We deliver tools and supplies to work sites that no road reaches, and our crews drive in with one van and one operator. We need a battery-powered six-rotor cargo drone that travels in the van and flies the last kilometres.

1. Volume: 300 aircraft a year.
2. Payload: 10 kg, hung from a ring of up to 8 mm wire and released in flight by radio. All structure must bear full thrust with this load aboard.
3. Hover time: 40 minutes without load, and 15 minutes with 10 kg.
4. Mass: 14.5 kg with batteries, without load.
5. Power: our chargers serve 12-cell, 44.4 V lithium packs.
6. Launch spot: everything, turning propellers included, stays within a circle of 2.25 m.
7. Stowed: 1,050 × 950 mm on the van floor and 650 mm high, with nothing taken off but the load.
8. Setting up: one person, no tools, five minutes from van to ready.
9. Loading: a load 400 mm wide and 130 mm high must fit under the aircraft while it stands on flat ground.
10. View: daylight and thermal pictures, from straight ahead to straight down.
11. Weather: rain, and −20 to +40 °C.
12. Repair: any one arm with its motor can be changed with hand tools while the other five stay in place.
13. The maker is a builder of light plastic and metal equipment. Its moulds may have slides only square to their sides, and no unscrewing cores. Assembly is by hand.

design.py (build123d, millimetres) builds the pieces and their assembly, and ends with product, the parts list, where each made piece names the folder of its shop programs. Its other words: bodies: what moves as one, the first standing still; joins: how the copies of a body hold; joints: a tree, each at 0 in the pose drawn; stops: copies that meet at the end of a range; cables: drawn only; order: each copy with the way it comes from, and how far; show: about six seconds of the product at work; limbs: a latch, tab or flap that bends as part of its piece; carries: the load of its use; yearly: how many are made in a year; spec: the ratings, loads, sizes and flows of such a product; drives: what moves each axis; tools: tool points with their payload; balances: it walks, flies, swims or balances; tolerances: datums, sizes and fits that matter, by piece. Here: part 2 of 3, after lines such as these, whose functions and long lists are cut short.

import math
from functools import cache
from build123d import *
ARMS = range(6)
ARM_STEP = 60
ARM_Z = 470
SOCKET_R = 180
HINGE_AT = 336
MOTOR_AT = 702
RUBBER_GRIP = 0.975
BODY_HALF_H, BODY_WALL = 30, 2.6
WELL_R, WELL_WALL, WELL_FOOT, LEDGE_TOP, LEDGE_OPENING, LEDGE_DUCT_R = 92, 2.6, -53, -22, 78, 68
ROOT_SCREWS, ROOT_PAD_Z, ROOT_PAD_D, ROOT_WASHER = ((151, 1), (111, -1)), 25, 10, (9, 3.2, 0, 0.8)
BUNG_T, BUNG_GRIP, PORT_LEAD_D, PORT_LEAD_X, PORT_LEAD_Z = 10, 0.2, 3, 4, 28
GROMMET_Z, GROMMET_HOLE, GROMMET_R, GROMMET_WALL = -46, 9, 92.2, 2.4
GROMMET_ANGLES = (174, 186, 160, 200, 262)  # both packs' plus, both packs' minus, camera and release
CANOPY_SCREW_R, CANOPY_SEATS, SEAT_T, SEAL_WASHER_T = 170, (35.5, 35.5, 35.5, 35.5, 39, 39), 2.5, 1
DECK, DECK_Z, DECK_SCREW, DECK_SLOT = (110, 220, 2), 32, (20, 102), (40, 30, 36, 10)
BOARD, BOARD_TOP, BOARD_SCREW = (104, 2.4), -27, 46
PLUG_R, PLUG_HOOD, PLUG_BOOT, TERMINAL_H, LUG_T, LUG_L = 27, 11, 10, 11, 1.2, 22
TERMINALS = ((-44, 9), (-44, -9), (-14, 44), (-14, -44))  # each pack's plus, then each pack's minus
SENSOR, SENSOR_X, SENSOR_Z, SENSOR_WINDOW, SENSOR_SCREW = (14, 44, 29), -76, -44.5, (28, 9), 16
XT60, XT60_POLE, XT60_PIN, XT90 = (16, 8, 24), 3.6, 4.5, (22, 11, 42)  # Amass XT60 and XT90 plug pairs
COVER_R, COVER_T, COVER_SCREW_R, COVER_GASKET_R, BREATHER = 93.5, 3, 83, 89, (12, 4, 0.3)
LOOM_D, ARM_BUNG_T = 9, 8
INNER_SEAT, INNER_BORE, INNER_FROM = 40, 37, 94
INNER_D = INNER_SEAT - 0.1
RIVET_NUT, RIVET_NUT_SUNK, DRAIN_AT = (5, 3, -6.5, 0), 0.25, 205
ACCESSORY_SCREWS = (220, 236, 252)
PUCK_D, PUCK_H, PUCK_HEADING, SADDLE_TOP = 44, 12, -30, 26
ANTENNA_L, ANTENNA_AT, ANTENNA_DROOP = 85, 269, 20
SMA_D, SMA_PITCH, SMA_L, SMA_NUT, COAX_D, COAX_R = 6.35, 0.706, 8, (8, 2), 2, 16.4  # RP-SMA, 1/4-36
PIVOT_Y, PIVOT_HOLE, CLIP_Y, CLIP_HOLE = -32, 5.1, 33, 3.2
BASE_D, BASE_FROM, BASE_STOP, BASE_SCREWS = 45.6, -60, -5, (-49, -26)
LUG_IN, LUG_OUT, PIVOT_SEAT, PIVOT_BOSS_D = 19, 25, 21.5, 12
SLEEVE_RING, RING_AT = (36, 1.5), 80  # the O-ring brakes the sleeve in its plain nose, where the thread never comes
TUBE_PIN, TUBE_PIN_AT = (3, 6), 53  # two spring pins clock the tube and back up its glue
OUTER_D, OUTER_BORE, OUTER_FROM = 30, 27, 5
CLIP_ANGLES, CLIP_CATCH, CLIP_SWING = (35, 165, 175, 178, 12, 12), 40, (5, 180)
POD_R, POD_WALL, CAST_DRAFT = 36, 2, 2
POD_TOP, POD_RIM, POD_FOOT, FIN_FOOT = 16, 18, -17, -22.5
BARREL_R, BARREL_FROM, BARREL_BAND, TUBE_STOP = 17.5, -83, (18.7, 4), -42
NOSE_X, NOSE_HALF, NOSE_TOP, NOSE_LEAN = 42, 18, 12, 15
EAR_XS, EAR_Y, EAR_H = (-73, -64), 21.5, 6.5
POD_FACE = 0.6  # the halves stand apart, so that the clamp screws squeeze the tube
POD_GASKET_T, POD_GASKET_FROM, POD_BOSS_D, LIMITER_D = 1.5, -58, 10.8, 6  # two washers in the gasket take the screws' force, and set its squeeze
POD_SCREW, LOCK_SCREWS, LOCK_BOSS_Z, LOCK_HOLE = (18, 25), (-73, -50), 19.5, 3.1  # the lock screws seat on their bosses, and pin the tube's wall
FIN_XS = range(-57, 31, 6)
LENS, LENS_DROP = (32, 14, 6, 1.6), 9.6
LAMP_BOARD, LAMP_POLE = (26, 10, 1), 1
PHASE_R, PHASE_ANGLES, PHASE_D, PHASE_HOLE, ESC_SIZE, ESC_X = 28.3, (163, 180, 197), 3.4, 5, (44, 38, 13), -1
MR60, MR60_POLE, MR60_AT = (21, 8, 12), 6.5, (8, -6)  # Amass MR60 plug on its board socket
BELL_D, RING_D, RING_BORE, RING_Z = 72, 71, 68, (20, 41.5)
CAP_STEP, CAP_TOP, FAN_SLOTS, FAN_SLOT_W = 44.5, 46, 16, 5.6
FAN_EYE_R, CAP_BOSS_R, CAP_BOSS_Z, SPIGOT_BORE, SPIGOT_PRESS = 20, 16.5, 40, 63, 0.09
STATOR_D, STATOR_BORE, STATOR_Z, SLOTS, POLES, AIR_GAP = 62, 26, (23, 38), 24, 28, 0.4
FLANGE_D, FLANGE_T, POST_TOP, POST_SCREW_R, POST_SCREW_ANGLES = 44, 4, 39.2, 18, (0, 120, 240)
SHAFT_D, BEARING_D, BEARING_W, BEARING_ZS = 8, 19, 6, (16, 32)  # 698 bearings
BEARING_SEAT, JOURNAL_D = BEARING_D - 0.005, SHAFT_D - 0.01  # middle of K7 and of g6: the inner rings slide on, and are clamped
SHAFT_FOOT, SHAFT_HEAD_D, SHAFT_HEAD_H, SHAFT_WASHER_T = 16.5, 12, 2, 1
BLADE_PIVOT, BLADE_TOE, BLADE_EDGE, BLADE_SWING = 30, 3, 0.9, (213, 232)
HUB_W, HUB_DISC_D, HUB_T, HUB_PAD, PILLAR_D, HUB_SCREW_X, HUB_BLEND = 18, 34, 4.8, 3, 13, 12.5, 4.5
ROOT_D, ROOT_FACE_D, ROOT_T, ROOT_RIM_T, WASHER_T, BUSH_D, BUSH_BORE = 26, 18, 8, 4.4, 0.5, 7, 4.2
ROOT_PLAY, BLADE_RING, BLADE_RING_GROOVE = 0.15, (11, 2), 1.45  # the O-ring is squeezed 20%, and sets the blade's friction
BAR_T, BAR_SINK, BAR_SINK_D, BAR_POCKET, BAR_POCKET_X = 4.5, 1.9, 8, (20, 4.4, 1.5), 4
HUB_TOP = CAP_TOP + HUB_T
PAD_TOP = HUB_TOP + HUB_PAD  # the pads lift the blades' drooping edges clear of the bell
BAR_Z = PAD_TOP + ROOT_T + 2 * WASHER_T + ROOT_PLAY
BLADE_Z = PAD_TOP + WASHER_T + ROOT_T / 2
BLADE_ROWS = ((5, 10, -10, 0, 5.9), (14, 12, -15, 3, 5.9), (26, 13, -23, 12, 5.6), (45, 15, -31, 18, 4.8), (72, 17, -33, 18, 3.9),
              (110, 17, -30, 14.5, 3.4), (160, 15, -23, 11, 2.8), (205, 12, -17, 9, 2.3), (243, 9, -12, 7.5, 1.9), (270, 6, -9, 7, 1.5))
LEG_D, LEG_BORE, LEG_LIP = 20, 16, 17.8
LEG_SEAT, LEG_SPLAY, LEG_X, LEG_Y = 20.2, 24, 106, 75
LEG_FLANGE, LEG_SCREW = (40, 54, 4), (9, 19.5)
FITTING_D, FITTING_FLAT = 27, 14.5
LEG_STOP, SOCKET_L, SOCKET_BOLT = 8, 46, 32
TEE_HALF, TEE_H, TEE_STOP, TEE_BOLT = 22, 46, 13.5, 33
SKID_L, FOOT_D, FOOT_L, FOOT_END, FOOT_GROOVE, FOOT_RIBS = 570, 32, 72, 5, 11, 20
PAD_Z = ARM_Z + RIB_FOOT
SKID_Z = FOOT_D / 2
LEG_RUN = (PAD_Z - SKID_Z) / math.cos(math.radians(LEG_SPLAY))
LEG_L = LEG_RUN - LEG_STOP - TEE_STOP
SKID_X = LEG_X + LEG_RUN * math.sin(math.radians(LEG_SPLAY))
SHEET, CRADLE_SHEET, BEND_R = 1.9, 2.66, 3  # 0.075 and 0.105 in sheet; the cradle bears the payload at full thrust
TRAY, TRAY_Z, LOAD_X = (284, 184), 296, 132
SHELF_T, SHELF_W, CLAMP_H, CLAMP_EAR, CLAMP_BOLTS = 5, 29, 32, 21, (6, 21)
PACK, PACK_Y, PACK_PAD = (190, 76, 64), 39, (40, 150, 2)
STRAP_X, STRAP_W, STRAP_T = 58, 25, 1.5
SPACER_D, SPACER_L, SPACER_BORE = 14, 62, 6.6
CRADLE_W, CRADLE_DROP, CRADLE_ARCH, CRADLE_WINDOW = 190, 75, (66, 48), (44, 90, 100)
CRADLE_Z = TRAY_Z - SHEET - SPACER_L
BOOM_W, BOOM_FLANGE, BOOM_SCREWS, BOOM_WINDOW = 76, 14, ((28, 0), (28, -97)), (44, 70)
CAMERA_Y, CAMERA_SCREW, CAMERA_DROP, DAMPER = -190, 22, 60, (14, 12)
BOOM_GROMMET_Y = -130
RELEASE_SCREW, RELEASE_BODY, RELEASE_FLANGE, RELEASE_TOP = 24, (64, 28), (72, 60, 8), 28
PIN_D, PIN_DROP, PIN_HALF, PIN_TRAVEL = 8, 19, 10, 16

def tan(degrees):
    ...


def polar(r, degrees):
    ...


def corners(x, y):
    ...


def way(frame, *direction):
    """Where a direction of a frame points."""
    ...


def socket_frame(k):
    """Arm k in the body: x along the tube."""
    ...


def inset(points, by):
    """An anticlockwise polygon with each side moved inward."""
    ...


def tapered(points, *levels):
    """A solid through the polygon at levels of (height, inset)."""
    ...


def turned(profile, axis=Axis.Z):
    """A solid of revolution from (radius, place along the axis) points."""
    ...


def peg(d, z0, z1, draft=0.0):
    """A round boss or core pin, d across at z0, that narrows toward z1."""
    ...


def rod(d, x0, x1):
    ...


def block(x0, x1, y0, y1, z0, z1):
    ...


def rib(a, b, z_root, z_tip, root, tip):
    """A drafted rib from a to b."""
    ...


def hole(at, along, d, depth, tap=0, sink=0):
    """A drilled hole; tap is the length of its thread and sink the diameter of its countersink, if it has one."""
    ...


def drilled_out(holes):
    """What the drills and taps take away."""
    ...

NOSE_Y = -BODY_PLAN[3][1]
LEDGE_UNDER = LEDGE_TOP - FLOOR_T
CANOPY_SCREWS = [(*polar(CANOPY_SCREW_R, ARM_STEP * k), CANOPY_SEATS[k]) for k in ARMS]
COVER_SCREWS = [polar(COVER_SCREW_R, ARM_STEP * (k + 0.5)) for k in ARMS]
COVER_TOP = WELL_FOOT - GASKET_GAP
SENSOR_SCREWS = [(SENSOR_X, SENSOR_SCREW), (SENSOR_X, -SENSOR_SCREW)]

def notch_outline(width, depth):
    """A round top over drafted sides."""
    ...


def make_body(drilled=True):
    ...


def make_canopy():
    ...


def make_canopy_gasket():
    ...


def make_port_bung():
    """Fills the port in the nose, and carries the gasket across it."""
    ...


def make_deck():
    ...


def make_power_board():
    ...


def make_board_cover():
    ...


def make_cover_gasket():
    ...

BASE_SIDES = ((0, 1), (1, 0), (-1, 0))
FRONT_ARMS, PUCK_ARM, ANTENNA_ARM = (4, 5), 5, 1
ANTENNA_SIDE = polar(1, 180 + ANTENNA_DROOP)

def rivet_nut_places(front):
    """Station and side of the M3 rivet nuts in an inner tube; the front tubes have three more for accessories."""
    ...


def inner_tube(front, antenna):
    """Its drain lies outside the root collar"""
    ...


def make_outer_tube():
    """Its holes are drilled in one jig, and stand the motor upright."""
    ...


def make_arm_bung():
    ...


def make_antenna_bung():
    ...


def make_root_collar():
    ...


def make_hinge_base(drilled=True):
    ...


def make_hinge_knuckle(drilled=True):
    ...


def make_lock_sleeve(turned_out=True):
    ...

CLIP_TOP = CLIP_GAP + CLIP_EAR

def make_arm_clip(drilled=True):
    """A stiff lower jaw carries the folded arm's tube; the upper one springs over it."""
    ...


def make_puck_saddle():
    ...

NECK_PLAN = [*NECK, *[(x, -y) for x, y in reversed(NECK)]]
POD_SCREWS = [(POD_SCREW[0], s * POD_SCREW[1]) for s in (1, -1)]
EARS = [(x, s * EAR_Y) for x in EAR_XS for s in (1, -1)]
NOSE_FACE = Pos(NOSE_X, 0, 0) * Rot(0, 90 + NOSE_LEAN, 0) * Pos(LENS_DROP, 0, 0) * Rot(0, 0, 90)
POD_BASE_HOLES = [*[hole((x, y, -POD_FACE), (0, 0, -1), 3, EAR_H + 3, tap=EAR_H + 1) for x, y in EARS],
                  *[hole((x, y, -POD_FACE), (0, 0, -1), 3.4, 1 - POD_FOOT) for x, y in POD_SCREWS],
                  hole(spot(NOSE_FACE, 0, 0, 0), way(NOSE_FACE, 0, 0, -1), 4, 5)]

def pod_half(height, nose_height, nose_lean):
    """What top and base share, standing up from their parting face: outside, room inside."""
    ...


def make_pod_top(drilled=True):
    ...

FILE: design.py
@cache
def make_pod_base(drilled=True):
    with BuildPart() as fins:
        for x in FIN_XS:
            under_motor = abs(x) < POD_R - 5
            half, z = (math.sqrt((POD_R - 2) ** 2 - (abs(x) + 1) ** 2), POD_FOOT + 0.5) if under_motor else (12, -11)
            add(rib((x, -half), (x, half), z, FIN_FOOT, 1.5 + (z - FIN_FOOT) * 2 * tan(CAST_DRAFT), 1.5))
        add(turned([(0, -70), (BARREL_R - 1, -70), (BARREL_R - 1, -POD_R + 6), (0, -POD_R + 6)], Axis.X), mode=Mode.SUBTRACT)
        with Locations(*POD_SCREWS):
            add(peg(9, FIN_FOOT - 1, POD_FOOT + 1, 3), mode=Mode.SUBTRACT)
    with BuildPart() as pod:
        add(mirror(pod_half(-POD_FOOT, -POD_FOOT - 0.2, NOSE_LEAN), Plane.XY, mode=Mode.PRIVATE))
        add(fins.part)
        if drilled:
            add(drilled_out(POD_BASE_HOLES), mode=Mode.SUBTRACT)
    return pod.part


@cache
def make_pod_gasket():
    with BuildPart() as gasket:
        with BuildSketch():
            for wall, half, mode in ((0.1, BARREL_R + 1.9, Mode.ADD), (POD_WALL + 0.1, OUTER_D / 2 + 0.1, Mode.SUBTRACT)):
                Circle(POD_R - wall, mode=mode)
                Polygon(*inset(NECK_PLAN, wall), align=None, mode=mode)
                Polygon(*[(x, s * (NOSE_HALF - wall)) for x, s in ((0, -1), (NOSE_X - wall, -1), (NOSE_X - wall, 1), (0, 1))], align=None, mode=mode)
                Polygon(*[(x, s * half) for x, s in ((0, 1), (POD_GASKET_FROM - wall, 1), (POD_GASKET_FROM - wall, -1), (0, -1))], align=None, mode=mode)
            with Locations(*POD_SCREWS):
                Circle(LIMITER_D / 2 + 1.8)
                Circle(LIMITER_D / 2, mode=Mode.SUBTRACT)
        extrude(amount=POD_GASKET_T)
    return gasket.part


@cache
def make_lamp_lens():
    width, height, depth, wall = LENS
    with BuildPart() as lens:
        with BuildSketch():
            RectangleRounded(width, height, 3)
        extrude(amount=depth, taper=5)
        fillet(lens.edges().group_by(Axis.Z)[-1], 2)
        with BuildSketch():
            RectangleRounded(width - 2 * wall, height - 2 * wall, 1.4)
        extrude(amount=depth - wall, taper=5, mode=Mode.SUBTRACT)
    return lens.part


@cache
def make_lamp_board():
    with BuildPart() as board:
        with BuildSketch():
            RectangleRounded(*LAMP_BOARD[:2], 1)
        extrude(amount=LAMP_BOARD[2])
    return board.part


# ---- Motor: turned pieces as (radius, height) profiles

BEARINGS_TOP = BEARING_ZS[1] + BEARING_W
POST_OUTSIDE = [(STATOR_BORE / 2 - 0.52, POST_TOP), (STATOR_BORE / 2 - 0.02, POST_TOP - 0.5), (STATOR_BORE / 2 - 0.02, STATOR_Z[0]), (15, STATOR_Z[0]), (15, POD_TOP + FLANGE_T),
                (FLANGE_D / 2, POD_TOP + FLANGE_T), (FLANGE_D / 2, POD_TOP + 0.4), (FLANGE_D / 2 - 0.4, POD_TOP)]
POST_INSIDE = [(BEARING_D / 2 + 0.4, POD_TOP), (BEARING_SEAT / 2, POD_TOP + 0.4), (BEARING_SEAT / 2, BEARINGS_TOP), (8, BEARINGS_TOP), (8, POST_TOP)]
POST_HOLES = [hole((*polar(POST_SCREW_R, a), POD_TOP), (0, 0, 1), 3, FLANGE_T + 3, tap=FLANGE_T + 1.2) for a in POST_SCREW_ANGLES]
SPIGOT_R, VANE_R = (RING_BORE + SPIGOT_PRESS) / 2, RING_D / 2 - 0.2
CAP_OUTSIDE = [(SPIGOT_R - 0.4, BEARINGS_TOP), (SPIGOT_R, BEARINGS_TOP + 0.4), (SPIGOT_R, RING_Z[1]), (VANE_R, RING_Z[1]), (VANE_R, CAP_STEP),
               (BELL_D / 2, CAP_STEP), (BELL_D / 2, CAP_TOP - 0.5), (BELL_D / 2 - 0.5, CAP_TOP)]
# Rings milled out of the cap's underside: from radius, to radius, floor
CAP_RECESSES = ((5.5, SPIGOT_BORE / 2, CAP_BOSS_Z), (CAP_BOSS_R, SPIGOT_BORE / 2, RING_Z[1]))
CAP_HOLES = [hole((s * HUB_SCREW_X, 0, CAP_TOP), (0, 0, -1), 3, 9, tap=7.5) for s in (1, -1)]
SHAFT_PRESS = 0.03
SHAFT_PROFILE = [(SHAFT_D / 2 - 0.6, SHAFT_FOOT), (JOURNAL_D / 2, SHAFT_FOOT + 1), (JOURNAL_D / 2, BEARINGS_TOP), ((SHAFT_D + SHAFT_PRESS) / 2, BEARINGS_TOP + 0.5), ((SHAFT_D + SHAFT_PRESS) / 2, CAP_TOP),
                 (SHAFT_HEAD_D / 2 - 0.02, CAP_TOP), (SHAFT_HEAD_D / 2 - 0.02, CAP_TOP + SHAFT_HEAD_H - 0.4), (SHAFT_HEAD_D / 2 - 0.42, CAP_TOP + SHAFT_HEAD_H)]
SHAFT_HOLE = hole((0, 0, SHAFT_FOOT), (0, 0, 1), 5, 13.5, tap=10.5)
# Plain rings: outside, bore, from, to. The two bearing spacers are faced as a pair, so that the clamped stack has neither float nor strain
FLUX_RING = (RING_D, RING_BORE, *RING_Z)
BEARING_SPACER = (BEARING_D - 0.2, 12, BEARING_ZS[0] + BEARING_W, BEARING_ZS[1])
SHAFT_SPACER = (11.4, SHAFT_D + 0.1, *BEARING_SPACER[2:])
PIVOT_BUSH = (BUSH_D - 0.06, BUSH_BORE, 0, BAR_Z - PAD_TOP)
CRADLE_SPACER = (SPACER_D, SPACER_BORE, 0, SPACER_L)
EDGE = 0.3


def ring(outside, bore, z0, z1, edge=0.0):
    with BuildPart() as part:
        with BuildSketch(Plane.XY.offset(z0)):
            Circle(outside / 2)
            Circle(bore / 2, mode=Mode.SUBTRACT)
        extrude(amount=z1 - z0)
        if edge:
            chamfer(part.edges().filter_by(GeomType.CIRCLE).group_by(SortBy.RADIUS)[-1], edge)
    return part.part


@cache
def make_stator_post():
    with BuildPart() as post:
        with BuildSketch(Plane.XZ):
            Polygon(*POST_OUTSIDE, *POST_INSIDE, align=None)
        revolve(axis=Axis.Z)
        add(drilled_out(POST_HOLES), mode=Mode.SUBTRACT)
    return post.part


@cache
def make_bell_cap():
    """Its slots are a centrifugal fan: it draws air in under the flux ring and up through the stator, and throws it out under the rim."""
    with BuildPart() as cap:
        with BuildSketch(Plane.XZ):
            Polygon(*CAP_OUTSIDE, (SHAFT_D / 2 + 0.5, CAP_TOP), (SHAFT_D / 2, CAP_TOP - 0.5), (SHAFT_D / 2, BEARINGS_TOP), align=None)
        revolve(axis=Axis.Z)
        add([ring(2 * outer, 2 * inner, BEARINGS_TOP - 1, floor) for inner, outer, floor in CAP_RECESSES], mode=Mode.SUBTRACT)
        with BuildSketch(Plane.XY.offset(BEARINGS_TOP)):
            with PolarLocations(FAN_EYE_R + BELL_D / 4, FAN_SLOTS):
                SlotCenterToCenter(BELL_D / 2, FAN_SLOT_W)
        extrude(amount=CAP_STEP - BEARINGS_TOP, mode=Mode.SUBTRACT)
        add(drilled_out(CAP_HOLES), mode=Mode.SUBTRACT)
    return cap.part


@cache
def make_motor_shaft():
    with BuildPart() as shaft:
        with BuildSketch(Plane.XZ):
            Polygon((0, SHAFT_FOOT), *SHAFT_PROFILE, (0, CAP_TOP + SHAFT_HEAD_H), align=None)
        revolve(axis=Axis.Z)
        add(drilled_out([SHAFT_HOLE]), mode=Mode.SUBTRACT)
    return shaft.part


@cache
def make_shaft_spacer():
    return ring(*SHAFT_SPACER, EDGE)


@cache
def make_flux_ring():
    return ring(*FLUX_RING, EDGE)


@cache
def make_bearing_spacer():
    return ring(*BEARING_SPACER, EDGE)


@cache
def make_pivot_bush():
    return ring(*PIVOT_BUSH, EDGE)


@cache
def make_cradle_spacer():
    return ring(*CRADLE_SPACER, EDGE)


# ---- Propeller

PIVOTS = [(0, BLADE_PIVOT), (0, -BLADE_PIVOT)]
HUB_SCREWS = [(HUB_SCREW_X, 0), (-HUB_SCREW_X, 0)]
BAR_POCKETS = corners(BAR_POCKET_X, BLADE_PIVOT / 2)
PILOT_DEPTH = SHAFT_HEAD_H + 0.3


def hub_outline():
    with BuildSketch() as outline:
        SlotCenterToCenter(2 * BLADE_PIVOT, HUB_W, rotation=90)
        Circle(HUB_DISC_D / 2)
        fillet([v for v in outline.vertices() if abs(abs(v.X) - HUB_W / 2) < 0.01 and abs(v.Y) < HUB_DISC_D / 2], HUB_BLEND)
    return outline.sketch


@cache
def make_hub():
    with BuildPart() as hub:
        extrude(hub_outline(), amount=HUB_T)
        with BuildSketch():
            Circle(PILLAR_D / 2)
        extrude(amount=BAR_Z - CAP_TOP)
        with BuildSketch(), Locations(*PIVOTS):
            Circle(HUB_W / 2)
        extrude(amount=PAD_TOP - CAP_TOP)
        with BuildSketch():
            Circle(SHAFT_HEAD_D / 2)
        extrude(amount=PILOT_DEPTH, mode=Mode.SUBTRACT)
        with Locations((0, 0), *PIVOTS):
            Hole(2)
        with Locations(*HUB_SCREWS):
            Hole(1.7)
    return hub.part


@cache
def make_hub_bar():
    with BuildPart() as bar:
        with BuildSketch():
            SlotCenterToCenter(2 * BLADE_PIVOT, HUB_W, rotation=90)
        extrude(amount=BAR_T)
        chamfer(bar.edges().group_by(Axis.Z)[-1], 1)
        with Locations(*[(x, y, BAR_T) for x, y in ((0, 0), *PIVOTS)]):
            CounterBoreHole(BUSH_BORE / 2, BAR_SINK_D / 2, BAR_SINK)
        with BuildSketch(Plane.XY.offset(BAR_T)):
            with Locations(*BAR_POCKETS):
                SlotOverall(*BAR_POCKET[:2], rotation=90)
        extrude(amount=-BAR_POCKET[2], mode=Mode.SUBTRACT)
    return bar.part


def camber(row, u):
    """The point of a blade section's mean line at u of the chord from the leading edge."""
    x, lead, trail, pitch, _ = row
    y = lead + (trail - lead) * u
    return Vector(x, y, y * tan(pitch) + 0.12 * min(pitch / 7, 1) * (lead - trail) * u * (1 - u))


def skin(row, hand, up):
    """The upper or lower line of a blade section, from the leading edge."""
    points = []
    for u in (0, 0.03, 0.12, 0.3, 0.5, 0.75, 1):
        p = camber(row, u) + Vector(0, 0, up * (BLADE_EDGE + (row[4] - BLADE_EDGE) * 2.6 * math.sqrt(u) * (1 - u)) / 2)
        points.append(Vector(p.X, hand * p.Y, p.Z))
    return Edge.make_spline(points, parameters=[0, 0.07, 0.17, 0.33, 0.52, 0.76, 1])


def airfoil(row, hand):
    upper, lower = skin(row, hand, 1), skin(row, hand, -1)
    return Wire([upper, Edge.make_line(upper @ 1, lower @ 1), lower, Edge.make_line(lower @ 0, upper @ 0)])


def blade_root():
    with BuildPart() as root:
        half = [(ROOT_D / 2 - 0.2, ROOT_RIM_T / 2), (ROOT_FACE_D / 2, ROOT_T / 2), (0, ROOT_T / 2)]  # its faces slope down into the aerofoil
        add(turned([*[(r, -z) for r, z in reversed(half)], (ROOT_D / 2, 0), *half]))
        add(block(-ROOT_D / 2, 0, -1, 1, -1.2, 1.2))  # gate pad
        Hole(BUSH_D / 2 + 0.05)
    return root.part


def root_groove(up):
    """The upper groove takes the O-ring, the lower one cores out the root"""
    floor, inner, outer = (ROOT_T / 2 - BLADE_RING_GROOVE, 5.4, 7.9) if up > 0 else (1.4, 5.5, 7.5)
    return turned([(r, up * z) for r, z in ((inner, floor), (outer, floor), (outer + 0.1, ROOT_T / 2 + 0.5), (inner - 0.1, ROOT_T / 2 + 0.5))])


def blade(hand):
    """Weighed, and paired within 0.1 g."""
    with BuildPart() as part:
        add(Solid.make_loft([airfoil(row, hand) for row in BLADE_ROWS]))
        add(blade_root())
        add([root_groove(1), root_groove(-1)], mode=Mode.SUBTRACT)
    return part.part


@cache
def make_anticlockwise_blade():
    return blade(1)


@cache
def make_clockwise_blade():
    return blade(-1)


# ---- Landing gear. Socket, clamp and tee have z up the leg; LEVEL is the horizontal in them.

LEVEL = Plane((0, 0, 0), x_dir=way(Rot(0, LEG_SPLAY, 0), 1, 0, 0), z_dir=way(Rot(0, LEG_SPLAY, 0), 0, 0, 1))
DOWN = list(-LEVEL.z_dir)
CLAMP_X = LEG_X + (PAD_Z - TRAY_Z) * tan(LEG_SPLAY)
CLAMP_REACH = CLAMP_X - LOAD_X + 10
SOCKET_HOLES = [hole(LEVEL.from_local_coords((x, y, 0)), DOWN, 4.5, LEG_FLANGE[2] + 1) for x, y in corners(*LEG_SCREW)]
SOCKET_HOLES += [hole((0, FITTING_FLAT + 0.5, -SOCKET_BOLT), (0, -1, 0), 3.2, 2 * FITTING_FLAT + 3)]
CLAMP_HOLES = [hole(LEVEL.from_local_coords((LOAD_X - CLAMP_X, 0, SHELF_T)), DOWN, 6.6, SHELF_T + 1)]
CLAMP_HOLES += [hole((CLAMP_EAR - 3, 6, z), (0, -1, 0), 4.3, 14) for z in CLAMP_BOLTS]
TEE_HOLES = [hole((FITTING_FLAT, 0, z), (-1, 0, 0), 3.2, 2 * FITTING_FLAT + 2) for z in (0, TEE_BOLT)]
LEG_HOLES = [hole((0, LEG_D / 2, LEG_STOP - SOCKET_BOLT), (0, -1, 0), 3.2, LEG_D + 2), hole((LEG_D / 2, 0, TEE_BOLT - TEE_STOP - LEG_L), (-1, 0, 0), 3.2, LEG_D + 2)]
SKID_HOLES = [hole((LEG_D / 2, s * LEG_Y, 0), (-1, 0, 0), 3.2, LEG_D + 2) for s in (1, -1)]


def level_plate(length, width, x, thick):
    """A horizontal plate whose rim is drafted along the leg."""
    rims = []
    for z, by in ((0, 0), (thick / math.cos(math.radians(LEG_SPLAY)), 0.06)):
        rim = Wire.make_rect(length - 2 * by, width - 2 * by)
        rims.append(Pos(0, 0, z) * LEVEL.location * Pos(x, 0) * rim.fillet_2d(6 - by, rim.vertices()))
    return Solid.make_loft(rims, ruled=True)


@cache
def make_leg_socket(drilled=True):
    with BuildPart() as socket:
        add(peg(FITTING_D + 1, 10, -SOCKET_L, 0.7))
        add(rib((0, -FITTING_FLAT - 0.5), (0, FITTING_FLAT + 0.5), 10, -SOCKET_L + 6, 8.6, 7.6))
        add(rib((-20, 0), (0, 0), 12, -14, 3.4, 2.6) & Pos(0, 0, -14) * Rot(0, 40, 0) * block(-60, 60, -9, 9, 0, 60))
        split(bisect_by=LEVEL, keep=Keep.BOTTOM)
        add(level_plate(LEG_FLANGE[0], LEG_FLANGE[1], 0, -LEG_FLANGE[2]))
        add(turned([(0, 12), (LEG_LIP / 2 + 0.6, 12), (LEG_LIP / 2, -LEG_STOP), (LEG_SEAT / 2, -LEG_STOP), (LEG_SEAT / 2, -SOCKET_L + 0.6), (LEG_SEAT / 2 + 0.6, -SOCKET_L), (0, -SOCKET_L)]), mode=Mode.SUBTRACT)
        if drilled:
            add(drilled_out(SOCKET_HOLES), mode=Mode.SUBTRACT)
    return socket.part


@cache
def make_tray_clamp(drilled=True):
    with BuildPart() as clamp:
        add(peg(FITTING_D + 1, -12, CLAMP_H, 0.7))
        add(rib((0, 0), (CLAMP_EAR + 2.5, 0), -14, CLAMP_H - 3, 11, 10.1))
        for y in (-6.55, 6.55):  # the ribs trap the ISO 10511 M6 load nut, 10 across its flats
            add(rib((-CLAMP_REACH + 6, y), (0, y), -2, CLAMP_H - 1, 3.4, 2.6))
        split(bisect_by=LEVEL, keep=Keep.TOP)
        add(level_plate(CLAMP_REACH, SHELF_W, -CLAMP_REACH / 2, SHELF_T))
        add(Pos(-11, 0, CLAMP_H) * Rot(0, -25, 0) * block(-60, 0, -20, 20, 0, 30), mode=Mode.SUBTRACT)
        add([peg(LEG_D, -20, CLAMP_H + 1), block(0, 30, -0.8, 0.8, -20, CLAMP_H + 1)], mode=Mode.SUBTRACT)
        if drilled:
            add(drilled_out(CLAMP_HOLES), mode=Mode.SUBTRACT)
    return clamp.part


@cache
def make_skid_tee(drilled=True):
    with BuildPart() as tee:
        Cylinder(FITTING_D / 2, 2 * TEE_HALF, rotation=(90, 0, 0))
        add(peg(FITTING_D - 0.5, 0, TEE_H))
        chamfer([e for e in tee.edges().filter_by(GeomType.CIRCLE) if e.radius > FITTING_D / 2 - 1], 1)
        for z in (0, TEE_BOLT):
            add(Pos(0, 0, z) * turned([(0, -FITTING_FLAT), (4.2, -FITTING_FLAT), (5, 0), (4.2, FITTING_FLAT), (0, FITTING_FLAT)], Axis.X))
        Cylinder(LEG_SEAT / 2, 2 * TEE_HALF, rotation=(90, 0, 0), mode=Mode.SUBTRACT)
        add(turned([(0, 0), (LEG_LIP / 2 - 0.15, 0), (LEG_LIP / 2, TEE_STOP), (LEG_SEAT / 2, TEE_STOP), (LEG_SEAT / 2, TEE_H - 0.6), (LEG_SEAT / 2 + 0.6, TEE_H), (0, TEE_H)]), mode=Mode.SUBTRACT)
        if drilled:
            add(drilled_out(TEE_HOLES), mode=Mode.SUBTRACT)
    return tee.part


@cache
def make_leg():
    with BuildPart() as leg:
        add(ring(LEG_D, LEG_BORE, -LEG_L, 0))
        add(drilled_out(LEG_HOLES), mode=Mode.SUBTRACT)
    return leg.part


@cache
def make_skid():
    with BuildPart() as skid:
        with BuildSketch(Plane.XZ):
            Circle(LEG_D / 2)
            Circle(LEG_BORE / 2, mode=Mode.SUBTRACT)
        extrude(amount=SKID_L / 2, both=True)
        add(drilled_out(SKID_HOLES), mode=Mode.SUBTRACT)
    return skid.part


@cache
def make_skid_foot():
    """Stands on its closed end."""
    r, cuff, bore, band = FOOT_D / 2, FOOT_D / 2 - 0.7, LEG_D / 2 * RUBBER_GRIP, FOOT_GROOVE + 5
    low, high = [[(at, z - 1), (at - 0.6, z), (at, z + 1)] for at, z in ((r, FOOT_GROOVE), (cuff, FOOT_L - FOOT_GROOVE))]
    with BuildPart() as foot:
        with BuildSketch(Plane.XZ) as section:
            Polygon((0, 1), (6, 1), (7, 0), (r, 0), *low, (r, FOOT_L - band - 1), (cuff, FOOT_L - band), *high, (cuff, FOOT_L), (bore, FOOT_L), (bore, FOOT_END), (0, FOOT_END), align=None)
            fillet([v for v in section.vertices() if v.X > cuff - 0.01 and not 1 < v.Y < FOOT_L - 1], 3)
        revolve(axis=Axis.Z)
        with BuildSketch(Plane.XY.offset(band)):
            with PolarLocations(r, FOOT_RIBS, start_angle=180 / FOOT_RIBS):
                Rectangle(1.2, 1.8)
        extrude(amount=FOOT_L, mode=Mode.SUBTRACT)
    return foot.part


# ---- Battery tray, cargo cradle and camera boom

LOAD_POINTS = corners(LOAD_X, LEG_Y)
STRAP_Y = PACK_Y + PACK[1] / 2 + STRAP_T / 2
BOOM_HOLES = [(s * x, y) for x, y in BOOM_SCREWS for s in (1, -1)]
CAMERA_HOLES = [(x, y + CAMERA_Y) for x, y in corners(CAMERA_SCREW, CAMERA_SCREW)]
RELEASE_HOLES = [(0, RELEASE_SCREW), (0, -RELEASE_SCREW)]


@cache
def make_battery_tray():
    with BuildPart() as tray:
        with BuildSketch():
            RectangleRounded(*TRAY, 8)
            with Locations((0, BOOM_SCREWS[1][1] + 12)):
                RectangleRounded(BOOM_W, 38, 6)
            with Locations(*LOAD_POINTS):
                Circle(3.3, mode=Mode.SUBTRACT)
            with Locations(*BOOM_HOLES):
                Circle(1.7, mode=Mode.SUBTRACT)
            with Locations(*corners(STRAP_X, STRAP_Y)):
                SlotOverall(STRAP_W + 5, 4, mode=Mode.SUBTRACT)
            for s in (1, -1):  # herringbone vents
                with Locations(*[(x, s * 32) for x in range(-110, 111, 22)]):
                    SlotOverall(60, 11, rotation=s * 55, mode=Mode.SUBTRACT)
        extrude(amount=SHEET)
    return tray.part


@cache
def make_battery_pad():
    with BuildPart() as pad:
        with BuildSketch():
            RectangleRounded(*PACK_PAD[:2], 5)
        extrude(amount=PACK_PAD[2])
    return pad.part


def cradle_plate():
    with BuildSketch() as plate:
        RectangleRounded(*TRAY, 8)
        with Locations(*LOAD_POINTS):
            Circle(3.3, mode=Mode.SUBTRACT)
        with Locations(*RELEASE_HOLES):
            Circle(2.25, mode=Mode.SUBTRACT)
        RectangleRounded(RELEASE_BODY[0] + 1, RELEASE_BODY[1] + 1, 3, mode=Mode.SUBTRACT)
        with Locations((CRADLE_WINDOW[2], 0), (-CRADLE_WINDOW[2], 0)):
            RectangleRounded(*CRADLE_WINDOW[:2], 12, mode=Mode.SUBTRACT)
    return plate.sketch


def cradle_cheek():
    """The arched cheek that steadies the load, hanging from y = 0."""
    half, (span, rise) = CRADLE_W / 2, CRADLE_ARCH
    with BuildSketch() as cheek:
        with BuildLine():
            Polyline((-span, -CRADLE_DROP), (-half + 8, -CRADLE_DROP), (-half, -30), (-half, 0), (half, 0), (half, -30), (half - 8, -CRADLE_DROP), (span, -CRADLE_DROP))
            ThreePointArc((span, -CRADLE_DROP), (0, rise - CRADLE_DROP), (-span, -CRADLE_DROP))
        make_face()
        fillet(cheek.vertices().group_by(Axis.Y)[0], 7)
    return cheek.sketch


def bent_down(edge, width, flange, thickness):
    """The bend at y = edge of a plate that lies on z = 0, and the flange that hangs from it."""
    with BuildPart() as side:
        with BuildSketch(Plane.YZ):
            with Locations((edge, -BEND_R)):
                Circle(BEND_R + thickness)
                Circle(BEND_R, mode=Mode.SUBTRACT)
                Rectangle(10, 10, align=Align.MIN, mode=Mode.INTERSECT)
        extrude(amount=width / 2, both=True)
        extrude(Pos(0, edge + BEND_R, -BEND_R) * Rot(90, 0, 0) * flange, amount=thickness, dir=(0, 1, 0))
    return side.part


@cache
def make_cargo_cradle():
    side = bent_down(TRAY[1] / 2, CRADLE_W, cradle_cheek(), CRADLE_SHEET)
    with BuildPart() as cradle:
        extrude(cradle_plate(), amount=CRADLE_SHEET)
        add(side)
        mirror(side, Plane.XZ)
    return cradle.part


BOOM_BACK, BOOM_FRONT = BOOM_SCREWS[0][1] + 8, CAMERA_Y - 34
BOOM_L, BOOM_Y = BOOM_BACK - BOOM_FRONT, (BOOM_BACK + BOOM_FRONT) / 2


def boom_plate():
    with BuildSketch() as plate:
        with Locations((0, BOOM_Y)):
            Rectangle(BOOM_W, BOOM_L)
        with Locations(*BOOM_HOLES, *CAMERA_HOLES):
            Circle(1.7, mode=Mode.SUBTRACT)
        with Locations((0, BOOM_GROMMET_Y)):
            Circle(GROMMET_HOLE / 2, mode=Mode.SUBTRACT)
        with Locations((0, BOOM_SCREWS[1][1] / 2)):
            RectangleRounded(*BOOM_WINDOW, 10, mode=Mode.SUBTRACT)
    return plate.sketch


def boom_flange():
    """Hangs from y = 0."""
    with BuildSketch() as flange:
        Rectangle(BOOM_L, BOOM_FLANGE, align=(Align.CENTER, Align.MAX))
        fillet(flange.vertices().group_by(Axis.Y)[0], 8)
    return flange.sketch


@cache
def make_camera_boom():
    side = Pos(0, BOOM_Y) * Rot(0, 0, 90) * bent_down(BOOM_W / 2, BOOM_L, boom_flange(), SHEET)
    with BuildPart() as boom:
        extrude(boom_plate(), amount=SHEET)
        add(side)
        mirror(side, Plane.YZ)
    return boom.part


# ---- Bought parts

def socket_screw(d, length, head):
    """A screw with a hexagon socket in a head of (radius, height) points."""
    with BuildPart() as screw:
        add(turned([(0, -length), (0.38 * d, -length), (d / 2, 0.12 * d - length), (d / 2, 0), *head, (0, head[-1][1])]))
        with BuildSketch(Plane.XY.offset(head[-1][1])):
            RegularPolygon(0.32 * d if head[-1][1] < 0.9 * d else 0.4 * d, 6, major_radius=False)
        extrude(amount=-0.55 * head[-1][1], mode=Mode.SUBTRACT)
    return screw.part


@cache
def cap_screw(d, length):
    """ISO 4762"""
    r = {3: 5.5, 4: 7, 5: 8.5, 6: 10}[d] / 2
    return socket_screw(d, length, [(r, 0), (r, 0.9 * d), (r - 0.08 * d, d)])


@cache
def button_screw(d, length):
    """ISO 7380"""
    r, h = {3: 5.7, 4: 7.6, 5: 9.5, 6: 10.5}[d] / 2, 0.55 * d
    return socket_screw(d, length, [(r, 0), (r, 0.15 * h), (0.91 * r, 0.4 * h), (0.41 * d, h)])


@cache
def tapping_screw(d, length):
    r = 0.95 * d
    with BuildPart() as screw:
        add(turned([(0, -length), (0.1 * d, -length), (d / 2, 0.8 * d - length), (d / 2, 0), (r, 0), (r, 0.48 * d), (0.65 * r, 0.83 * d), (0, 0.83 * d)]))
        with BuildSketch(Plane.XY.offset(0.83 * d)):
            Rectangle(d, 0.2 * d)
            Rectangle(0.2 * d, d)
        extrude(amount=-0.45 * d, mode=Mode.SUBTRACT)
    return screw.part


@cache
def lock_nut(d):
    """ISO 10511"""
    flats, hexagon, height = {3: (5.5, 2.4, 4), 4: (7, 3.2, 5), 5: (8, 4.7, 6.2), 6: (10, 5.2, 7)}[d]
    with BuildPart() as nut:
        with BuildSketch():
            RegularPolygon(flats / 2, 6, major_radius=False)
        extrude(amount=hexagon)
        add(turned([(0, hexagon), (0.47 * flats, hexagon), (0.4 * flats, height), (0, height)]))
        Hole(d / 2)
    return nut.part


@cache
def o_ring(inside, cord):
    with BuildPart() as part:
        Torus((inside + cord) / 2, cord / 2)
    return part.part


TOOTH_W, TOOTH_FROM_R = 2.6, 17

@cache
def make_stator():
    with BuildPart() as stator:
        with BuildSketch(Plane.XY.offset(STATOR_Z[0])):
            Circle(STATOR_D / 2)
            Circle(STATOR_D / 2 - 1.2, mode=Mode.SUBTRACT)
            with PolarLocations(STATOR_D / 2, SLOTS, start_angle=180 / SLOTS):
                Rectangle(4, 1.8, mode=Mode.SUBTRACT)
            with PolarLocations((STATOR_D / 2 + TOOTH_FROM_R) / 2 - 0.5, SLOTS):
                Rectangle(STATOR_D / 2 - TOOTH_FROM_R, TOOTH_W)
            Circle(TOOTH_FROM_R)
            Circle(STATOR_BORE / 2, mode=Mode.SUBTRACT)
        extrude(amount=STATOR_Z[1] - STATOR_Z[0])
    return stator.part


@cache
def make_winding():
    z0, z1 = STATOR_Z
    with BuildPart() as coil:
        add(tapered([(18, -2.1), (29, -3.3), (29, 3.3), (18, 2.1)], (z0 - 2.3, 0), (z1 + 2.3, 0)))
        add(block(10, 35, -TOOTH_W / 2, TOOTH_W / 2, z0, z1), mode=Mode.SUBTRACT)
    with BuildPart() as winding:
        with PolarLocations(0, SLOTS):
            add(coil.part)
        add(ring(57, 52, z0 - 2.5, z0 - 1))
    return winding.part


@cache
def make_magnet_ring():
    with BuildPart() as magnets:
        with BuildSketch(Plane.XY.offset(STATOR_Z[0])):
            Circle(RING_BORE / 2 - 0.03)
            Circle(STATOR_D / 2 + AIR_GAP, mode=Mode.SUBTRACT)
            with PolarLocations(STATOR_D / 2 + 1, POLES):
                Rectangle(3.6, 1.4, mode=Mode.SUBTRACT)
        extrude(amount=STATOR_Z[1] - STATOR_Z[0])
    return magnets.part


def case(length, width, height, corner=3):
    with BuildPart() as box:
        with BuildSketch():
            RectangleRounded(length, width, corner)
        extrude(amount=height)
        chamfer(box.edges().group_by(Axis.Z)[-1], min(corner / 2, 1.5))
    return box.part


@cache
def make_flight_controller():
    with BuildPart() as unit:
        add(case(54, 72, 20, 5))
        with BuildSketch(Plane.XY.offset(20)):
            Polygon((0, -16), (7, -2), (-7, -2), align=None)
        extrude(amount=0.6)
        with Locations(*[(x, y, 11) for x in (-27, 27) for y in (-20, 0, 20)]):
            Box(2, 13, 6)
    return unit.part


@cache
def make_puck():
    rim = PUCK_H - 2
    with BuildPart() as puck:
        Cylinder(PUCK_D / 2, rim, align=(Align.CENTER, Align.CENTER, Align.MIN))
        fillet(puck.edges().group_by(Axis.Z)[-1], 1.5)
        add(turned([(0, rim), (PUCK_D / 2 - 7, rim), (PUCK_D / 2 - 10, PUCK_H), (0, PUCK_H)]))
        add(ring(PUCK_D + 1, PUCK_D - 0.8, 3, 3.5), mode=Mode.SUBTRACT)  # seam of the case
        with Locations(Pos(0, 0, rim) * Rot(0, 0, PUCK_HEADING)):
            with PolarLocations(PUCK_D / 2 - 4.2, 3, start_angle=60):  # the lid's screws
                Cylinder(2.2, 2.4, mode=Mode.SUBTRACT)
                add(Pos(0, 0, -1.2) * button_screw(3, 4).scale(0.65))
        with BuildSketch(Plane.XY.offset(rim).rotated((0, 0, PUCK_HEADING))):  # heading arrow
            with Locations((PUCK_D / 2 - 4.8, 0)):
                RegularPolygon(2, 3)
        extrude(amount=-0.4, mode=Mode.SUBTRACT)
    return puck.part


@cache
def make_antenna():
    mouth = SMA_NUT[1] + 1
    with BuildPart() as antenna:
        add(turned([(0, SMA_L), (SMA_D / 2, SMA_L), (SMA_D / 2, mouth), (4.5, mouth), (4.5, 11), (3.5, 12), (4.5, 14), (3.5, ANTENNA_L - 1), (2.5, ANTENNA_L), (0, ANTENNA_L)]))
    return antenna.part


@cache
def make_antenna_socket():
    """Its shoulder bears inside the tube, whose skin is at z = 0; the lead leaves at its side."""
    shoulder = math.sqrt((INNER_BORE / 2) ** 2 - (SMA_NUT[0] / 2) ** 2) - INNER_D / 2
    with BuildPart() as socket:
        add([peg(SMA_D, shoulder, SMA_L), peg(SMA_NUT[0], shoulder, shoulder - 1.5), peg(6, shoulder, COAX_R - INNER_D / 2 - 2.5)])
    return socket.part


@cache
def make_antenna_nut():
    with BuildPart() as nut:
        with BuildSketch():
            RegularPolygon(SMA_NUT[0] / 2, 6, major_radius=False)
            Circle(SMA_D / 2, mode=Mode.SUBTRACT)
        extrude(amount=SMA_NUT[1])
    return nut.part


def plug_pair(width, thick, length):
    """A mated, keyed two-pole plug pair along z; the chamfered pole is the minus."""
    w, t = width / 2, thick / 2
    plan = [(-w, -t), (w - t / 1.5, -t), (w, -t / 3), (w, t / 3), (w - t / 1.5, t), (-w, t)]
    with BuildPart() as pair:
        add(tapered(plan, (0, 0), (length, 0)))
        add(block(-w - 1, w + 1, -t - 1, t + 1, length / 2 - 0.3, length / 2 + 0.3) - tapered(plan, (0, 0.6), (length, 0.6)), mode=Mode.SUBTRACT)
        with Locations(*[(-1, s * t, length * f) for s in (1, -1) for f in (0.25, 0.75)]):
            Box(width * 0.55, 1.2, length * 0.25, mode=Mode.SUBTRACT)
    return pair.part


@cache
def make_arm_plug():
    """Its hood turns the loom toward the arm."""
    width, thick, length = XT60
    with BuildPart() as plug:
        add(plug_pair(*XT60))
        add(Pos(0, 0, length) * case(width, thick, PLUG_HOOD, 2))
        with Locations((0, PLUG_BOOT / 2 + 1, length + PLUG_HOOD / 2)):
            Cylinder(LOOM_D / 2 + 0.6, PLUG_BOOT - 2, rotation=(90, 0, 0))
    return plug.part


@cache
def make_current_sensor():
    """Hangs from z = 0, with both packs' plus leads through its window."""
    with BuildPart() as sensor:
        add(Rot(180, 0, 0) * case(*SENSOR, 2))
        with BuildSketch(Plane.YZ):
            with Locations((0, SENSOR_Z - LEDGE_UNDER)):
                SlotOverall(*SENSOR_WINDOW)
        extrude(amount=SENSOR[0], both=True, mode=Mode.SUBTRACT)
        with Locations((0, SENSOR_SCREW), (0, -SENSOR_SCREW)):
            add(peg(3, 1, -7), mode=Mode.SUBTRACT)
    return sensor.part


@cache
def make_terminal():
    with BuildPart() as terminal:
        Box(13, 13, TERMINAL_H, align=(Align.CENTER, Align.CENTER, Align.MAX))
        Hole(3)
    return terminal.part


@cache
def make_cable_lug():
    with BuildPart() as lug:
        with BuildSketch():
            with Locations((-5, 0)):
                SlotOverall(22, 12)
            Circle(3.2, mode=Mode.SUBTRACT)
        extrude(amount=-LUG_T)
        add(Pos(0, 0, -3.5) * rod(7, -LUG_L, -11))
    return lug.part


@cache
def grommet(lead, seat, wall):
    bore, rim, lip = lead / 2 + 0.1, 0.68 * seat, wall / 2 + seat / 5
    with BuildPart() as part:
        add(turned([(bore, -lip), (rim, -lip), (rim, -wall / 2), (seat / 2, -wall / 2), (seat / 2, wall / 2), (rim, wall / 2), (rim, lip), (bore, lip)], Axis.X))
    return part.part


@cache
def make_notch_grommet():
    depth, half = GROMMET_Z - WELL_FOOT, GROMMET_WALL / 2 + 0.2
    with BuildPart() as part:
        extrude(Plane.YZ * notch_outline(GROMMET_HOLE + 4, depth), amount=half + 1.5, both=True)
        add(block(-half, half, -20, 20, -20, 20), mode=Mode.SUBTRACT)
        extrude(Plane.YZ * notch_outline(GROMMET_HOLE, depth), amount=half, both=True)
        add(rod(6.1, -5, 5), mode=Mode.SUBTRACT)
    return part.part


@cache
def make_pack():
    with BuildPart() as pack:
        Box(*PACK, align=(Align.CENTER, Align.CENTER, Align.MIN))
        fillet(pack.edges(), 4)
    return pack.part


@cache
def make_strap():
    half, top, foot = STRAP_Y - STRAP_T / 2, PACK_PAD[2] + PACK[2], -SHEET
    with BuildPart() as strap:
        with BuildSketch(Plane.YZ):
            with Locations((0, (top + foot) / 2)):
                RectangleRounded(2 * (half + STRAP_T), top - foot + 2 * STRAP_T, 2)
                RectangleRounded(2 * half, top - foot, 0.5, mode=Mode.SUBTRACT)
        extrude(amount=STRAP_W / 2, both=True)
    return strap.part


CAMERA_D, CAMERA_W = 62, 48


@cache
def make_gimbal():
    with BuildPart() as gimbal:
        with BuildSketch():
            RectangleRounded(56, 56, 6)
        extrude(amount=-8)
        add(peg(40, -8, -20))
        add(block(-CAMERA_W / 2 - 9, CAMERA_W / 2 + 9, -12, 12, -CAMERA_DROP, -18))
        add(Pos(0, 0, -CAMERA_DROP) * rod(32, -CAMERA_W / 2 - 10, CAMERA_W / 2 + 10))
        add(block(-CAMERA_W / 2 - 0.5, CAMERA_W / 2 + 0.5, -20, 20, -100, -24), mode=Mode.SUBTRACT)
        add(Pos(0, 0, -CAMERA_DROP) * rod(12.1, -CAMERA_W / 2 - 5, CAMERA_W / 2 + 5), mode=Mode.SUBTRACT)
        with Locations(*corners(CAMERA_SCREW, CAMERA_SCREW)):
            add(peg(3, 1, -7), mode=Mode.SUBTRACT)
    return gimbal.part


@cache
def make_damper():
    r, h = DAMPER[0] / 2, DAMPER[1]
    with BuildPart() as damper:
        add(turned([(0, -5.5), (1.5, -5.5), (1.5, 0), (r - 1, 0), (r - 1, -1.5), (r, -3.5), (r, 3.5 - h), (r - 1, 1.5 - h), (r - 1, -h), (1.5, -h), (1.5, -h - 6), (0, -h - 6)]))
    return damper.part


@cache
def make_camera():
    with BuildPart() as camera:
        add(rod(CAMERA_D, -CAMERA_W / 2, CAMERA_W / 2))
        fillet(camera.edges().filter_by(GeomType.CIRCLE), 8)
        add(rod(12, -CAMERA_W / 2 - 4.8, CAMERA_W / 2 + 4.8))
        for x, d in ((-9, 20), (11, 14)):  # daylight and thermal lenses
            with Locations(Pos(x, 0, 0) * Rot(90, 0, 0)):
                add(peg(d, 20, CAMERA_D / 2 + 2))
                add(peg(d - 4, CAMERA_D / 2 + 3, CAMERA_D / 2 + 0.5), mode=Mode.SUBTRACT)
    return camera.part


@cache
def make_release():
    """Its flange lies on the cradle's plate, whose underside is at z = 0; only the jaw hangs through, and stays above the arches."""
    with BuildPart() as release:
        add(Pos(0, 0, CRADLE_SHEET) * case(*RELEASE_FLANGE, 5))
        add(Pos(0, 0, -PIN_DROP - 9) * case(*RELEASE_BODY, PIN_DROP + 9 + RELEASE_TOP, 3))
        add(block(-5, 5, -15, 15, -60, -PIN_DROP + 14), mode=Mode.SUBTRACT)
        add(Pos(0, 0, -PIN_DROP) * rod(PIN_D + 0.1, -PIN_HALF - 0.1, PIN_HALF + PIN_TRAVEL + 0.1), mode=Mode.SUBTRACT)
        with Locations(*RELEASE_HOLES):
            add(peg(4, 0, CRADLE_SHEET + 7.5), mode=Mode.SUBTRACT)
    return release.part


# ---- Where things stand

BODY = Pos(0, 0, ARM_Z)
ARM = [BODY * socket_frame(k) for k in ARMS]
HINGE = [arm * Pos(HINGE_AT, 0, 0) for arm in ARM]
POD = [arm * Pos(MOTOR_AT, 0, 0) for arm in ARM]
CLIP = [hinge * Pos(0, CLIP_Y, 0) * Rot(0, 0, angle) for hinge, angle in zip(HINGE, CLIP_ANGLES)]
BLADE = [[pod * Pos(x, y, BLADE_Z) * Rot(0, 0, 180 + math.copysign(BLADE_TOE, y)) for x, y in PIVOTS] for pod in POD]
FLIP = Rot(180, 0, 0)
GEAR_SIDES = [Rot(0, 0, 0), Rot(0, 0, 180)]
LEG = [side * Pos(LEG_X, y, PAD_Z) * Rot(0, -LEG_SPLAY, 0) for side in GEAR_SIDES for y in (LEG_Y, -LEG_Y)]
CLAMP = [leg * Pos(0, 0, (TRAY_Z - PAD_Z) / math.cos(math.radians(LEG_SPLAY))) for leg in LEG]
TEE = [leg * Pos(0, 0, -LEG_RUN) for leg in LEG]
SKID = [side * Pos(SKID_X, 0, SKID_Z) * Rot(0, -LEG_SPLAY, 0) for side in GEAR_SIDES]
FOOT = [side * Pos(SKID_X, s * (SKID_L / 2 + FOOT_END), SKID_Z) * Rot(90 * s, 0, 0) for side in GEAR_SIDES for s in (1, -1)]
BOARD_AT = BODY * Pos(0, 0, BOARD_TOP - BOARD[1])
PLUG = [BODY * Rot(0, 0, ARM_STEP * k) * Pos(PLUG_R, 0, BOARD_TOP) * Rot(0, 0, -90) for k in ARMS]
LUG = [BOARD_AT * Pos(x, y, -TERMINAL_H) for x, y in TERMINALS]
GROMMET = [BODY * Rot(0, 0, a) * Pos(GROMMET_R, 0, GROMMET_Z) for a in GROMMET_ANGLES]
COVER = BODY * Pos(0, 0, COVER_TOP - COVER_T)
DECK_TOP = BODY * Pos(0, 0, DECK_Z + DECK[2])
RECEIVER, POWER_MODULE = DECK_TOP * Pos(0, 70, 0), DECK_TOP * Pos(0, -70, 0)
PUCK = ARM[PUCK_ARM] * Pos(ACCESSORY_SCREWS[1], 0, 0)
BOOM = Pos(0, 0, TRAY_Z - 2 * SHEET)
GIMBAL = BOOM * Pos(0, CAMERA_Y, -DAMPER[1])
RELEASE = Pos(0, 0, CRADLE_Z - CRADLE_SHEET)
BATTERY_PLUG = [Pos(-168, -18, TRAY_Z + 52) * Rot(-90, 0, 180), Pos(-108, -142, TRAY_Z + 22) * Rot(-60, 0, 0)]
PHASE_PLUG = Pos(*MR60_AT, POD_FOOT + POD_WALL + ESC_SIZE[2] + MR60[1] / 2) * Rot(-90, 0, 0)
SERVICE_PLUG = Pos(-8, NOSE_Y - 20, ARM_Z - 42)


def facing(frame, at, direction):
    """A place whose z points along a direction of a frame."""
    return frame * Plane(at, z_dir=direction).location


def radial(frame, x, y, z, r):
    """A place at r from an arm's axis, on the side y, z, that faces outward."""
    return facing(frame, (x, y * r, z * r), (0, y, z))


ANTENNA = radial(ARM[ANTENNA_ARM], ANTENNA_AT, *ANTENNA_SIDE, INNER_D / 2)
BASE_SCREW = [[radial(hinge, x, y, z, BASE_D / 2) for x in BASE_SCREWS for y, z in BASE_SIDES] for hinge in HINGE]
ROOT_SCREW = [[radial(arm, x, 0, side, ROOT_PAD_Z) for x, side in ROOT_SCREWS] for arm in ARM]
TUBE_NUT = [[radial(ARM[k], *at, INNER_D / 2 - RIVET_NUT_SUNK) for at in rivet_nut_places(k in FRONT_ARMS)] for k in ARMS]
ARM_BUNG = [arm * Plane.YZ.offset(INNER_FROM).location for arm in ARM]
PLAIN_ARMS = [k for k in ARMS if k not in (*FRONT_ARMS, ANTENNA_ARM)]
CROSS_BOLT = [facing(leg, (0, FITTING_FLAT + 0.15, -SOCKET_BOLT), (0, 1, 0)) for leg in LEG] + [facing(tee, (FITTING_FLAT, 0, z), (1, 0, 0)) for tee in TEE for z in (0, TEE_BOLT)]
CROSS_GRIP = [2 * FITTING_FLAT + 0.3] * 4 + [2 * FITTING_FLAT] * 8
CLAMP_BOLT = [facing(clamp, (CLAMP_EAR - 3, 5.3, z), (0, 1, 0)) for clamp in CLAMP for z in CLAMP_BOLTS]

if __name__ == "__main__":
    insert, washer = ring(4, 3, -5, 0), ring(18, BUSH_D + 0.1, 0, WASHER_T)
    outer_ring, inner_ring = ring(BEARING_D, 11.6, 0, BEARING_W), ring(11.5, SHAFT_D, 0, BEARING_W)
    rivet_nut, tube_pin, xt90 = ring(*RIVET_NUT), ring(TUBE_PIN[0], 1.8, 0, TUBE_PIN[1]), plug_pair(*XT90)
    assembly = Compound(children=[
        BODY * make_body(),  # Body-1
        BODY * make_canopy(),  # Canopy-1
        BODY * Pos(0, 0, BODY_HALF_H) * make_canopy_gasket(),  # Canopy gasket-1
        *[BODY * Pos(x, y, z - SEAT_T) * insert for x, y, z in CANOPY_SCREWS],  # Insert
        *[BODY * Pos(x, y, DECK_Z) * insert for x, y in corners(*DECK_SCREW)],  # Insert
        *[BODY * Pos(*at) * ring(7, 3.2, 0, SEAL_WASHER_T) for at in CANOPY_SCREWS],  # Sealing washer
        *[BODY * Pos(x, y, z + SEAL_WASHER_T) * cap_screw(3, 8) for x, y, z in CANOPY_SCREWS],  # Canopy screw
        BODY * Pos(0, NOSE_Y + BUNG_T - 0.3, 0) * Rot(90, 0, 0) * make_port_bung(),  # Port bung-1
        BODY * Pos(0, 0, DECK_Z) * make_deck(),  # Deck-1
        *[DECK_TOP * Pos(x, y) * button_screw(3, 8) for x, y in corners(*DECK_SCREW)],  # Deck screw
        DECK_TOP * make_flight_controller(),  # Flight controller-1
        RECEIVER * case(54, 40, 14),  # Receiver-1
        POWER_MODULE * case(54, 36, 16),  # Power module-1
        BOARD_AT * make_power_board(),  # Power board-1
        *[BOARD_AT * Pos(x, y) * FLIP * tapping_screw(2.9, 9.5) for x, y in corners(BOARD_SCREW, BOARD_SCREW)],  # Board screw
        *[place * make_arm_plug() for place in PLUG],  # Arm plug
        *[BOARD_AT * Pos(x, y) * make_terminal() for x, y in TERMINALS],  # Terminal
        *[place * make_cable_lug() for place in LUG],  # Cable lug
        *[place * Pos(0, 0, -LUG_T) * FLIP * button_screw(6, 10) for place in LUG],  # Terminal screw, thread lock
        BODY * Pos(SENSOR_X, 0, LEDGE_UNDER) * make_current_sensor(),  # Current sensor-1
        *[BODY * Pos(x, y, LEDGE_TOP) * button_screw(3, 8) for x, y in SENSOR_SCREWS],  # Sensor screw, thread lock
        *[place * make_notch_grommet() for place in GROMMET],  # Grommet
        COVER * make_board_cover(),  # Board cover-1
        COVER * Pos(0, 0, COVER_T) * make_cover_gasket(),  # Cover gasket-1
        COVER * Pos(0, 0, COVER_T) * peg(BREATHER[0], 0, BREATHER[2]),  # Breather-1
        *[COVER * Pos(x, y) * FLIP * tapping_screw(2.9, 13) for x, y in COVER_SCREWS],  # Cover screw
        *[ARM[k] * inner_tube(False, False) for k in PLAIN_ARMS],  # Inner tube
        *[ARM[k] * inner_tube(True, False) for k in FRONT_ARMS],  # Front tube
        ARM[ANTENNA_ARM] * inner_tube(False, True),  # Antenna tube-1
        *[place * rivet_nut for places in TUBE_NUT for place in places],  # Rivet nut
        *[ARM_BUNG[k] * make_arm_bung() for k in ARMS if k != ANTENNA_ARM],  # Arm bung
        ARM_BUNG[ANTENNA_ARM] * make_antenna_bung(),  # Antenna bung-1
        *[place * ring(*ROOT_WASHER) for places in ROOT_SCREW for place in places],  # Root washer
        *[place * Pos(0, 0, ROOT_WASHER[3]) * cap_screw(3, 12) for places in ROOT_SCREW for place in places],  # Root screw, thread lock
        *[arm * Pos(SOCKET_R, 0, 0) * make_root_collar() for arm in ARM],  # Root collar
        *[ARM[FRONT_ARMS[0]] * Pos(x, 0, INNER_D / 2) * button_screw(3, 6) for x in ACCESSORY_SCREWS],  # Blanking screw, thread lock
        PUCK * make_puck_saddle(),  # Puck saddle-1
        *[ARM[PUCK_ARM] * Pos(x, 0, SADDLE_TOP - 2.5) * button_screw(3, 10) for x in ACCESSORY_SCREWS[::2]],  # Saddle screw, thread lock
        PUCK * Pos(0, 0, SADDLE_TOP) * make_puck(),  # Satellite puck-1
        ANTENNA * make_antenna_socket(),  # Antenna socket-1
        ANTENNA * make_antenna_nut(),  # Antenna nut-1
        ANTENNA * make_antenna(),  # Antenna-1
        *[hinge * make_hinge_base() for hinge in HINGE],  # Hinge base
        *[place * button_screw(3, 8) for places in BASE_SCREW for place in places],  # Base screw, thread lock
        *[hinge * make_hinge_knuckle() for hinge in HINGE],  # Hinge knuckle
        *[hinge * Pos(0, PIVOT_Y, PIVOT_SEAT) * cap_screw(5, 50) for hinge in HINGE],  # Pivot bolt
        *[hinge * Pos(0, PIVOT_Y, -PIVOT_SEAT) * FLIP * lock_nut(5) for hinge in HINGE],  # Pivot nut
        *[hinge * make_lock_sleeve() for hinge in HINGE],  # Lock sleeve
        *[hinge * Pos(RING_AT, 0, 0) * Rot(0, 90, 0) * o_ring(*SLEEVE_RING) for hinge in HINGE],  # Sleeve ring
        *[clip * make_arm_clip() for clip in CLIP],  # Arm clip
        *[clip * Pos(0, 0, CLIP_TOP) * cap_screw(3, 50) for clip in CLIP],  # Clip bolt
        *[clip * Pos(0, 0, -CLIP_TOP) * FLIP * lock_nut(3) for clip in CLIP],  # Clip nut
        *[hinge * make_outer_tube() for hinge in HINGE],  # Outer tube
        *[radial(hinge, TUBE_PIN_AT, s, 0, OUTER_BORE / 2) * tube_pin for hinge in HINGE for s in (1, -1)],  # Tube pin
        *[pod * make_pod_top() for pod in POD],  # Pod top
        *[pod * Pos(*polar(PHASE_R, a), POD_TOP - POD_WALL / 2) * Rot(0, 90, 0) * grommet(PHASE_D, PHASE_HOLE, POD_WALL) for pod in POD for a in PHASE_ANGLES],  # Phase grommet
        *[pod * make_pod_base() for pod in POD],  # Pod base
        *[pod * Pos(0, 0, -POD_GASKET_T / 2) * make_pod_gasket() for pod in POD],  # Pod gasket
        *[pod * Pos(at) * ring(LIMITER_D, 3.2, -POD_FACE, POD_FACE) for pod in POD for at in POD_SCREWS],  # Gasket limiter
        *[pod * Pos(x, y, EAR_H) * cap_screw(3, 12) for pod in POD for x, y in EARS],  # Clamp screw, thread lock
        *[pod * Pos(x, y, POD_FOOT) * FLIP * cap_screw(3, 25) for pod in POD for x, y in POD_SCREWS],  # Pod screw, thread lock
        *[pod * Pos(x, 0, LOCK_BOSS_Z) * button_screw(3, 6) for pod in POD for x in LOCK_SCREWS],  # Lock screw, thread lock
        *[pod * Pos(ESC_X, 0, POD_FOOT + POD_WALL) * case(*ESC_SIZE, 5) for pod in POD],  # Speed controller
        *[pod * PHASE_PLUG * Pos(0, 0, -MR60[2]) * plug_pair(*MR60) for pod in POD],  # Phase plug
        *[pod * NOSE_FACE * make_lamp_board() for pod in POD],  # Lamp board
        *[pod * NOSE_FACE * make_lamp_lens() for pod in POD],  # Lamp lens
        *[pod * make_stator_post() for pod in POD],  # Stator post
        *[pod * Pos(*polar(POST_SCREW_R, a), POD_TOP - POD_WALL) * FLIP * cap_screw(3, 6) for pod in POD for a in POST_SCREW_ANGLES],  # Post screw, thread lock
        *[pod * make_stator() for pod in POD],  # Motor stator
        *[pod * make_winding() for pod in POD],  # Motor winding
        *[pod * Pos(0, 0, z) * outer_ring for pod in POD for z in BEARING_ZS],  # Bearing outer ring
        *[pod * Pos(0, 0, z) * inner_ring for pod in POD for z in BEARING_ZS],  # Bearing inner ring
        *[pod * make_bearing_spacer() for pod in POD],  # Bearing spacer
        *[pod * make_motor_shaft() for pod in POD],  # Motor shaft
        *[pod * make_shaft_spacer() for pod in POD],  # Shaft spacer
        *[pod * Pos(0, 0, BEARING_ZS[0] - SHAFT_WASHER_T) * ring(10, 5.3, 0, SHAFT_WASHER_T) for pod in POD],  # Shaft washer
        *[pod * Pos(0, 0, BEARING_ZS[0] - SHAFT_WASHER_T) * FLIP * button_screw(5, 10) for pod in POD],  # Shaft screw, thread lock
        *[pod * make_bell_cap() for pod in POD],  # Bell cap
        *[pod * make_flux_ring() for pod in POD],  # Flux ring
        *[pod * make_magnet_ring() for pod in POD],  # Motor rotor magnets
        *[pod * Pos(0, 0, CAP_TOP) * make_hub() for pod in POD],  # Hub
        *[pod * Pos(x, y, HUB_TOP) * button_screw(3, 10) for pod in POD for x, y in HUB_SCREWS],  # Hub screw, thread lock
        *[pod * Pos(0, 0, BAR_Z) * make_hub_bar() for pod in POD],  # Hub bar
        *[pod * Pos(x, y, BAR_Z + BAR_T - BAR_SINK) * cap_screw(4, 18) for pod in POD for x, y in PIVOTS],  # Blade bolt, thread lock
        *[pod * Pos(0, 0, BAR_Z + BAR_T - BAR_SINK) * cap_screw(4, 10) for pod in POD],  # Bar screw, thread lock
        *[pod * Pos(x, y, PAD_TOP) * make_pivot_bush() for pod in POD for x, y in PIVOTS],  # Pivot bush
        *[pod * Pos(x, y, z) * washer for pod in POD for x, y in PIVOTS for z in (PAD_TOP, BAR_Z - WASHER_T)],  # Friction washer
        *[place * make_anticlockwise_blade() for pair in BLADE[0::2] for place in pair],  # Anticlockwise propeller blade
        *[place * make_clockwise_blade() for pair in BLADE[1::2] for place in pair],  # Clockwise propeller blade
        *[place * Pos(0, 0, (ROOT_T + ROOT_PLAY - BLADE_RING_GROOVE) / 2) * o_ring(*BLADE_RING) for pair in BLADE for place in pair],  # Blade ring
        *[leg * make_leg_socket() for leg in LEG],  # Leg socket
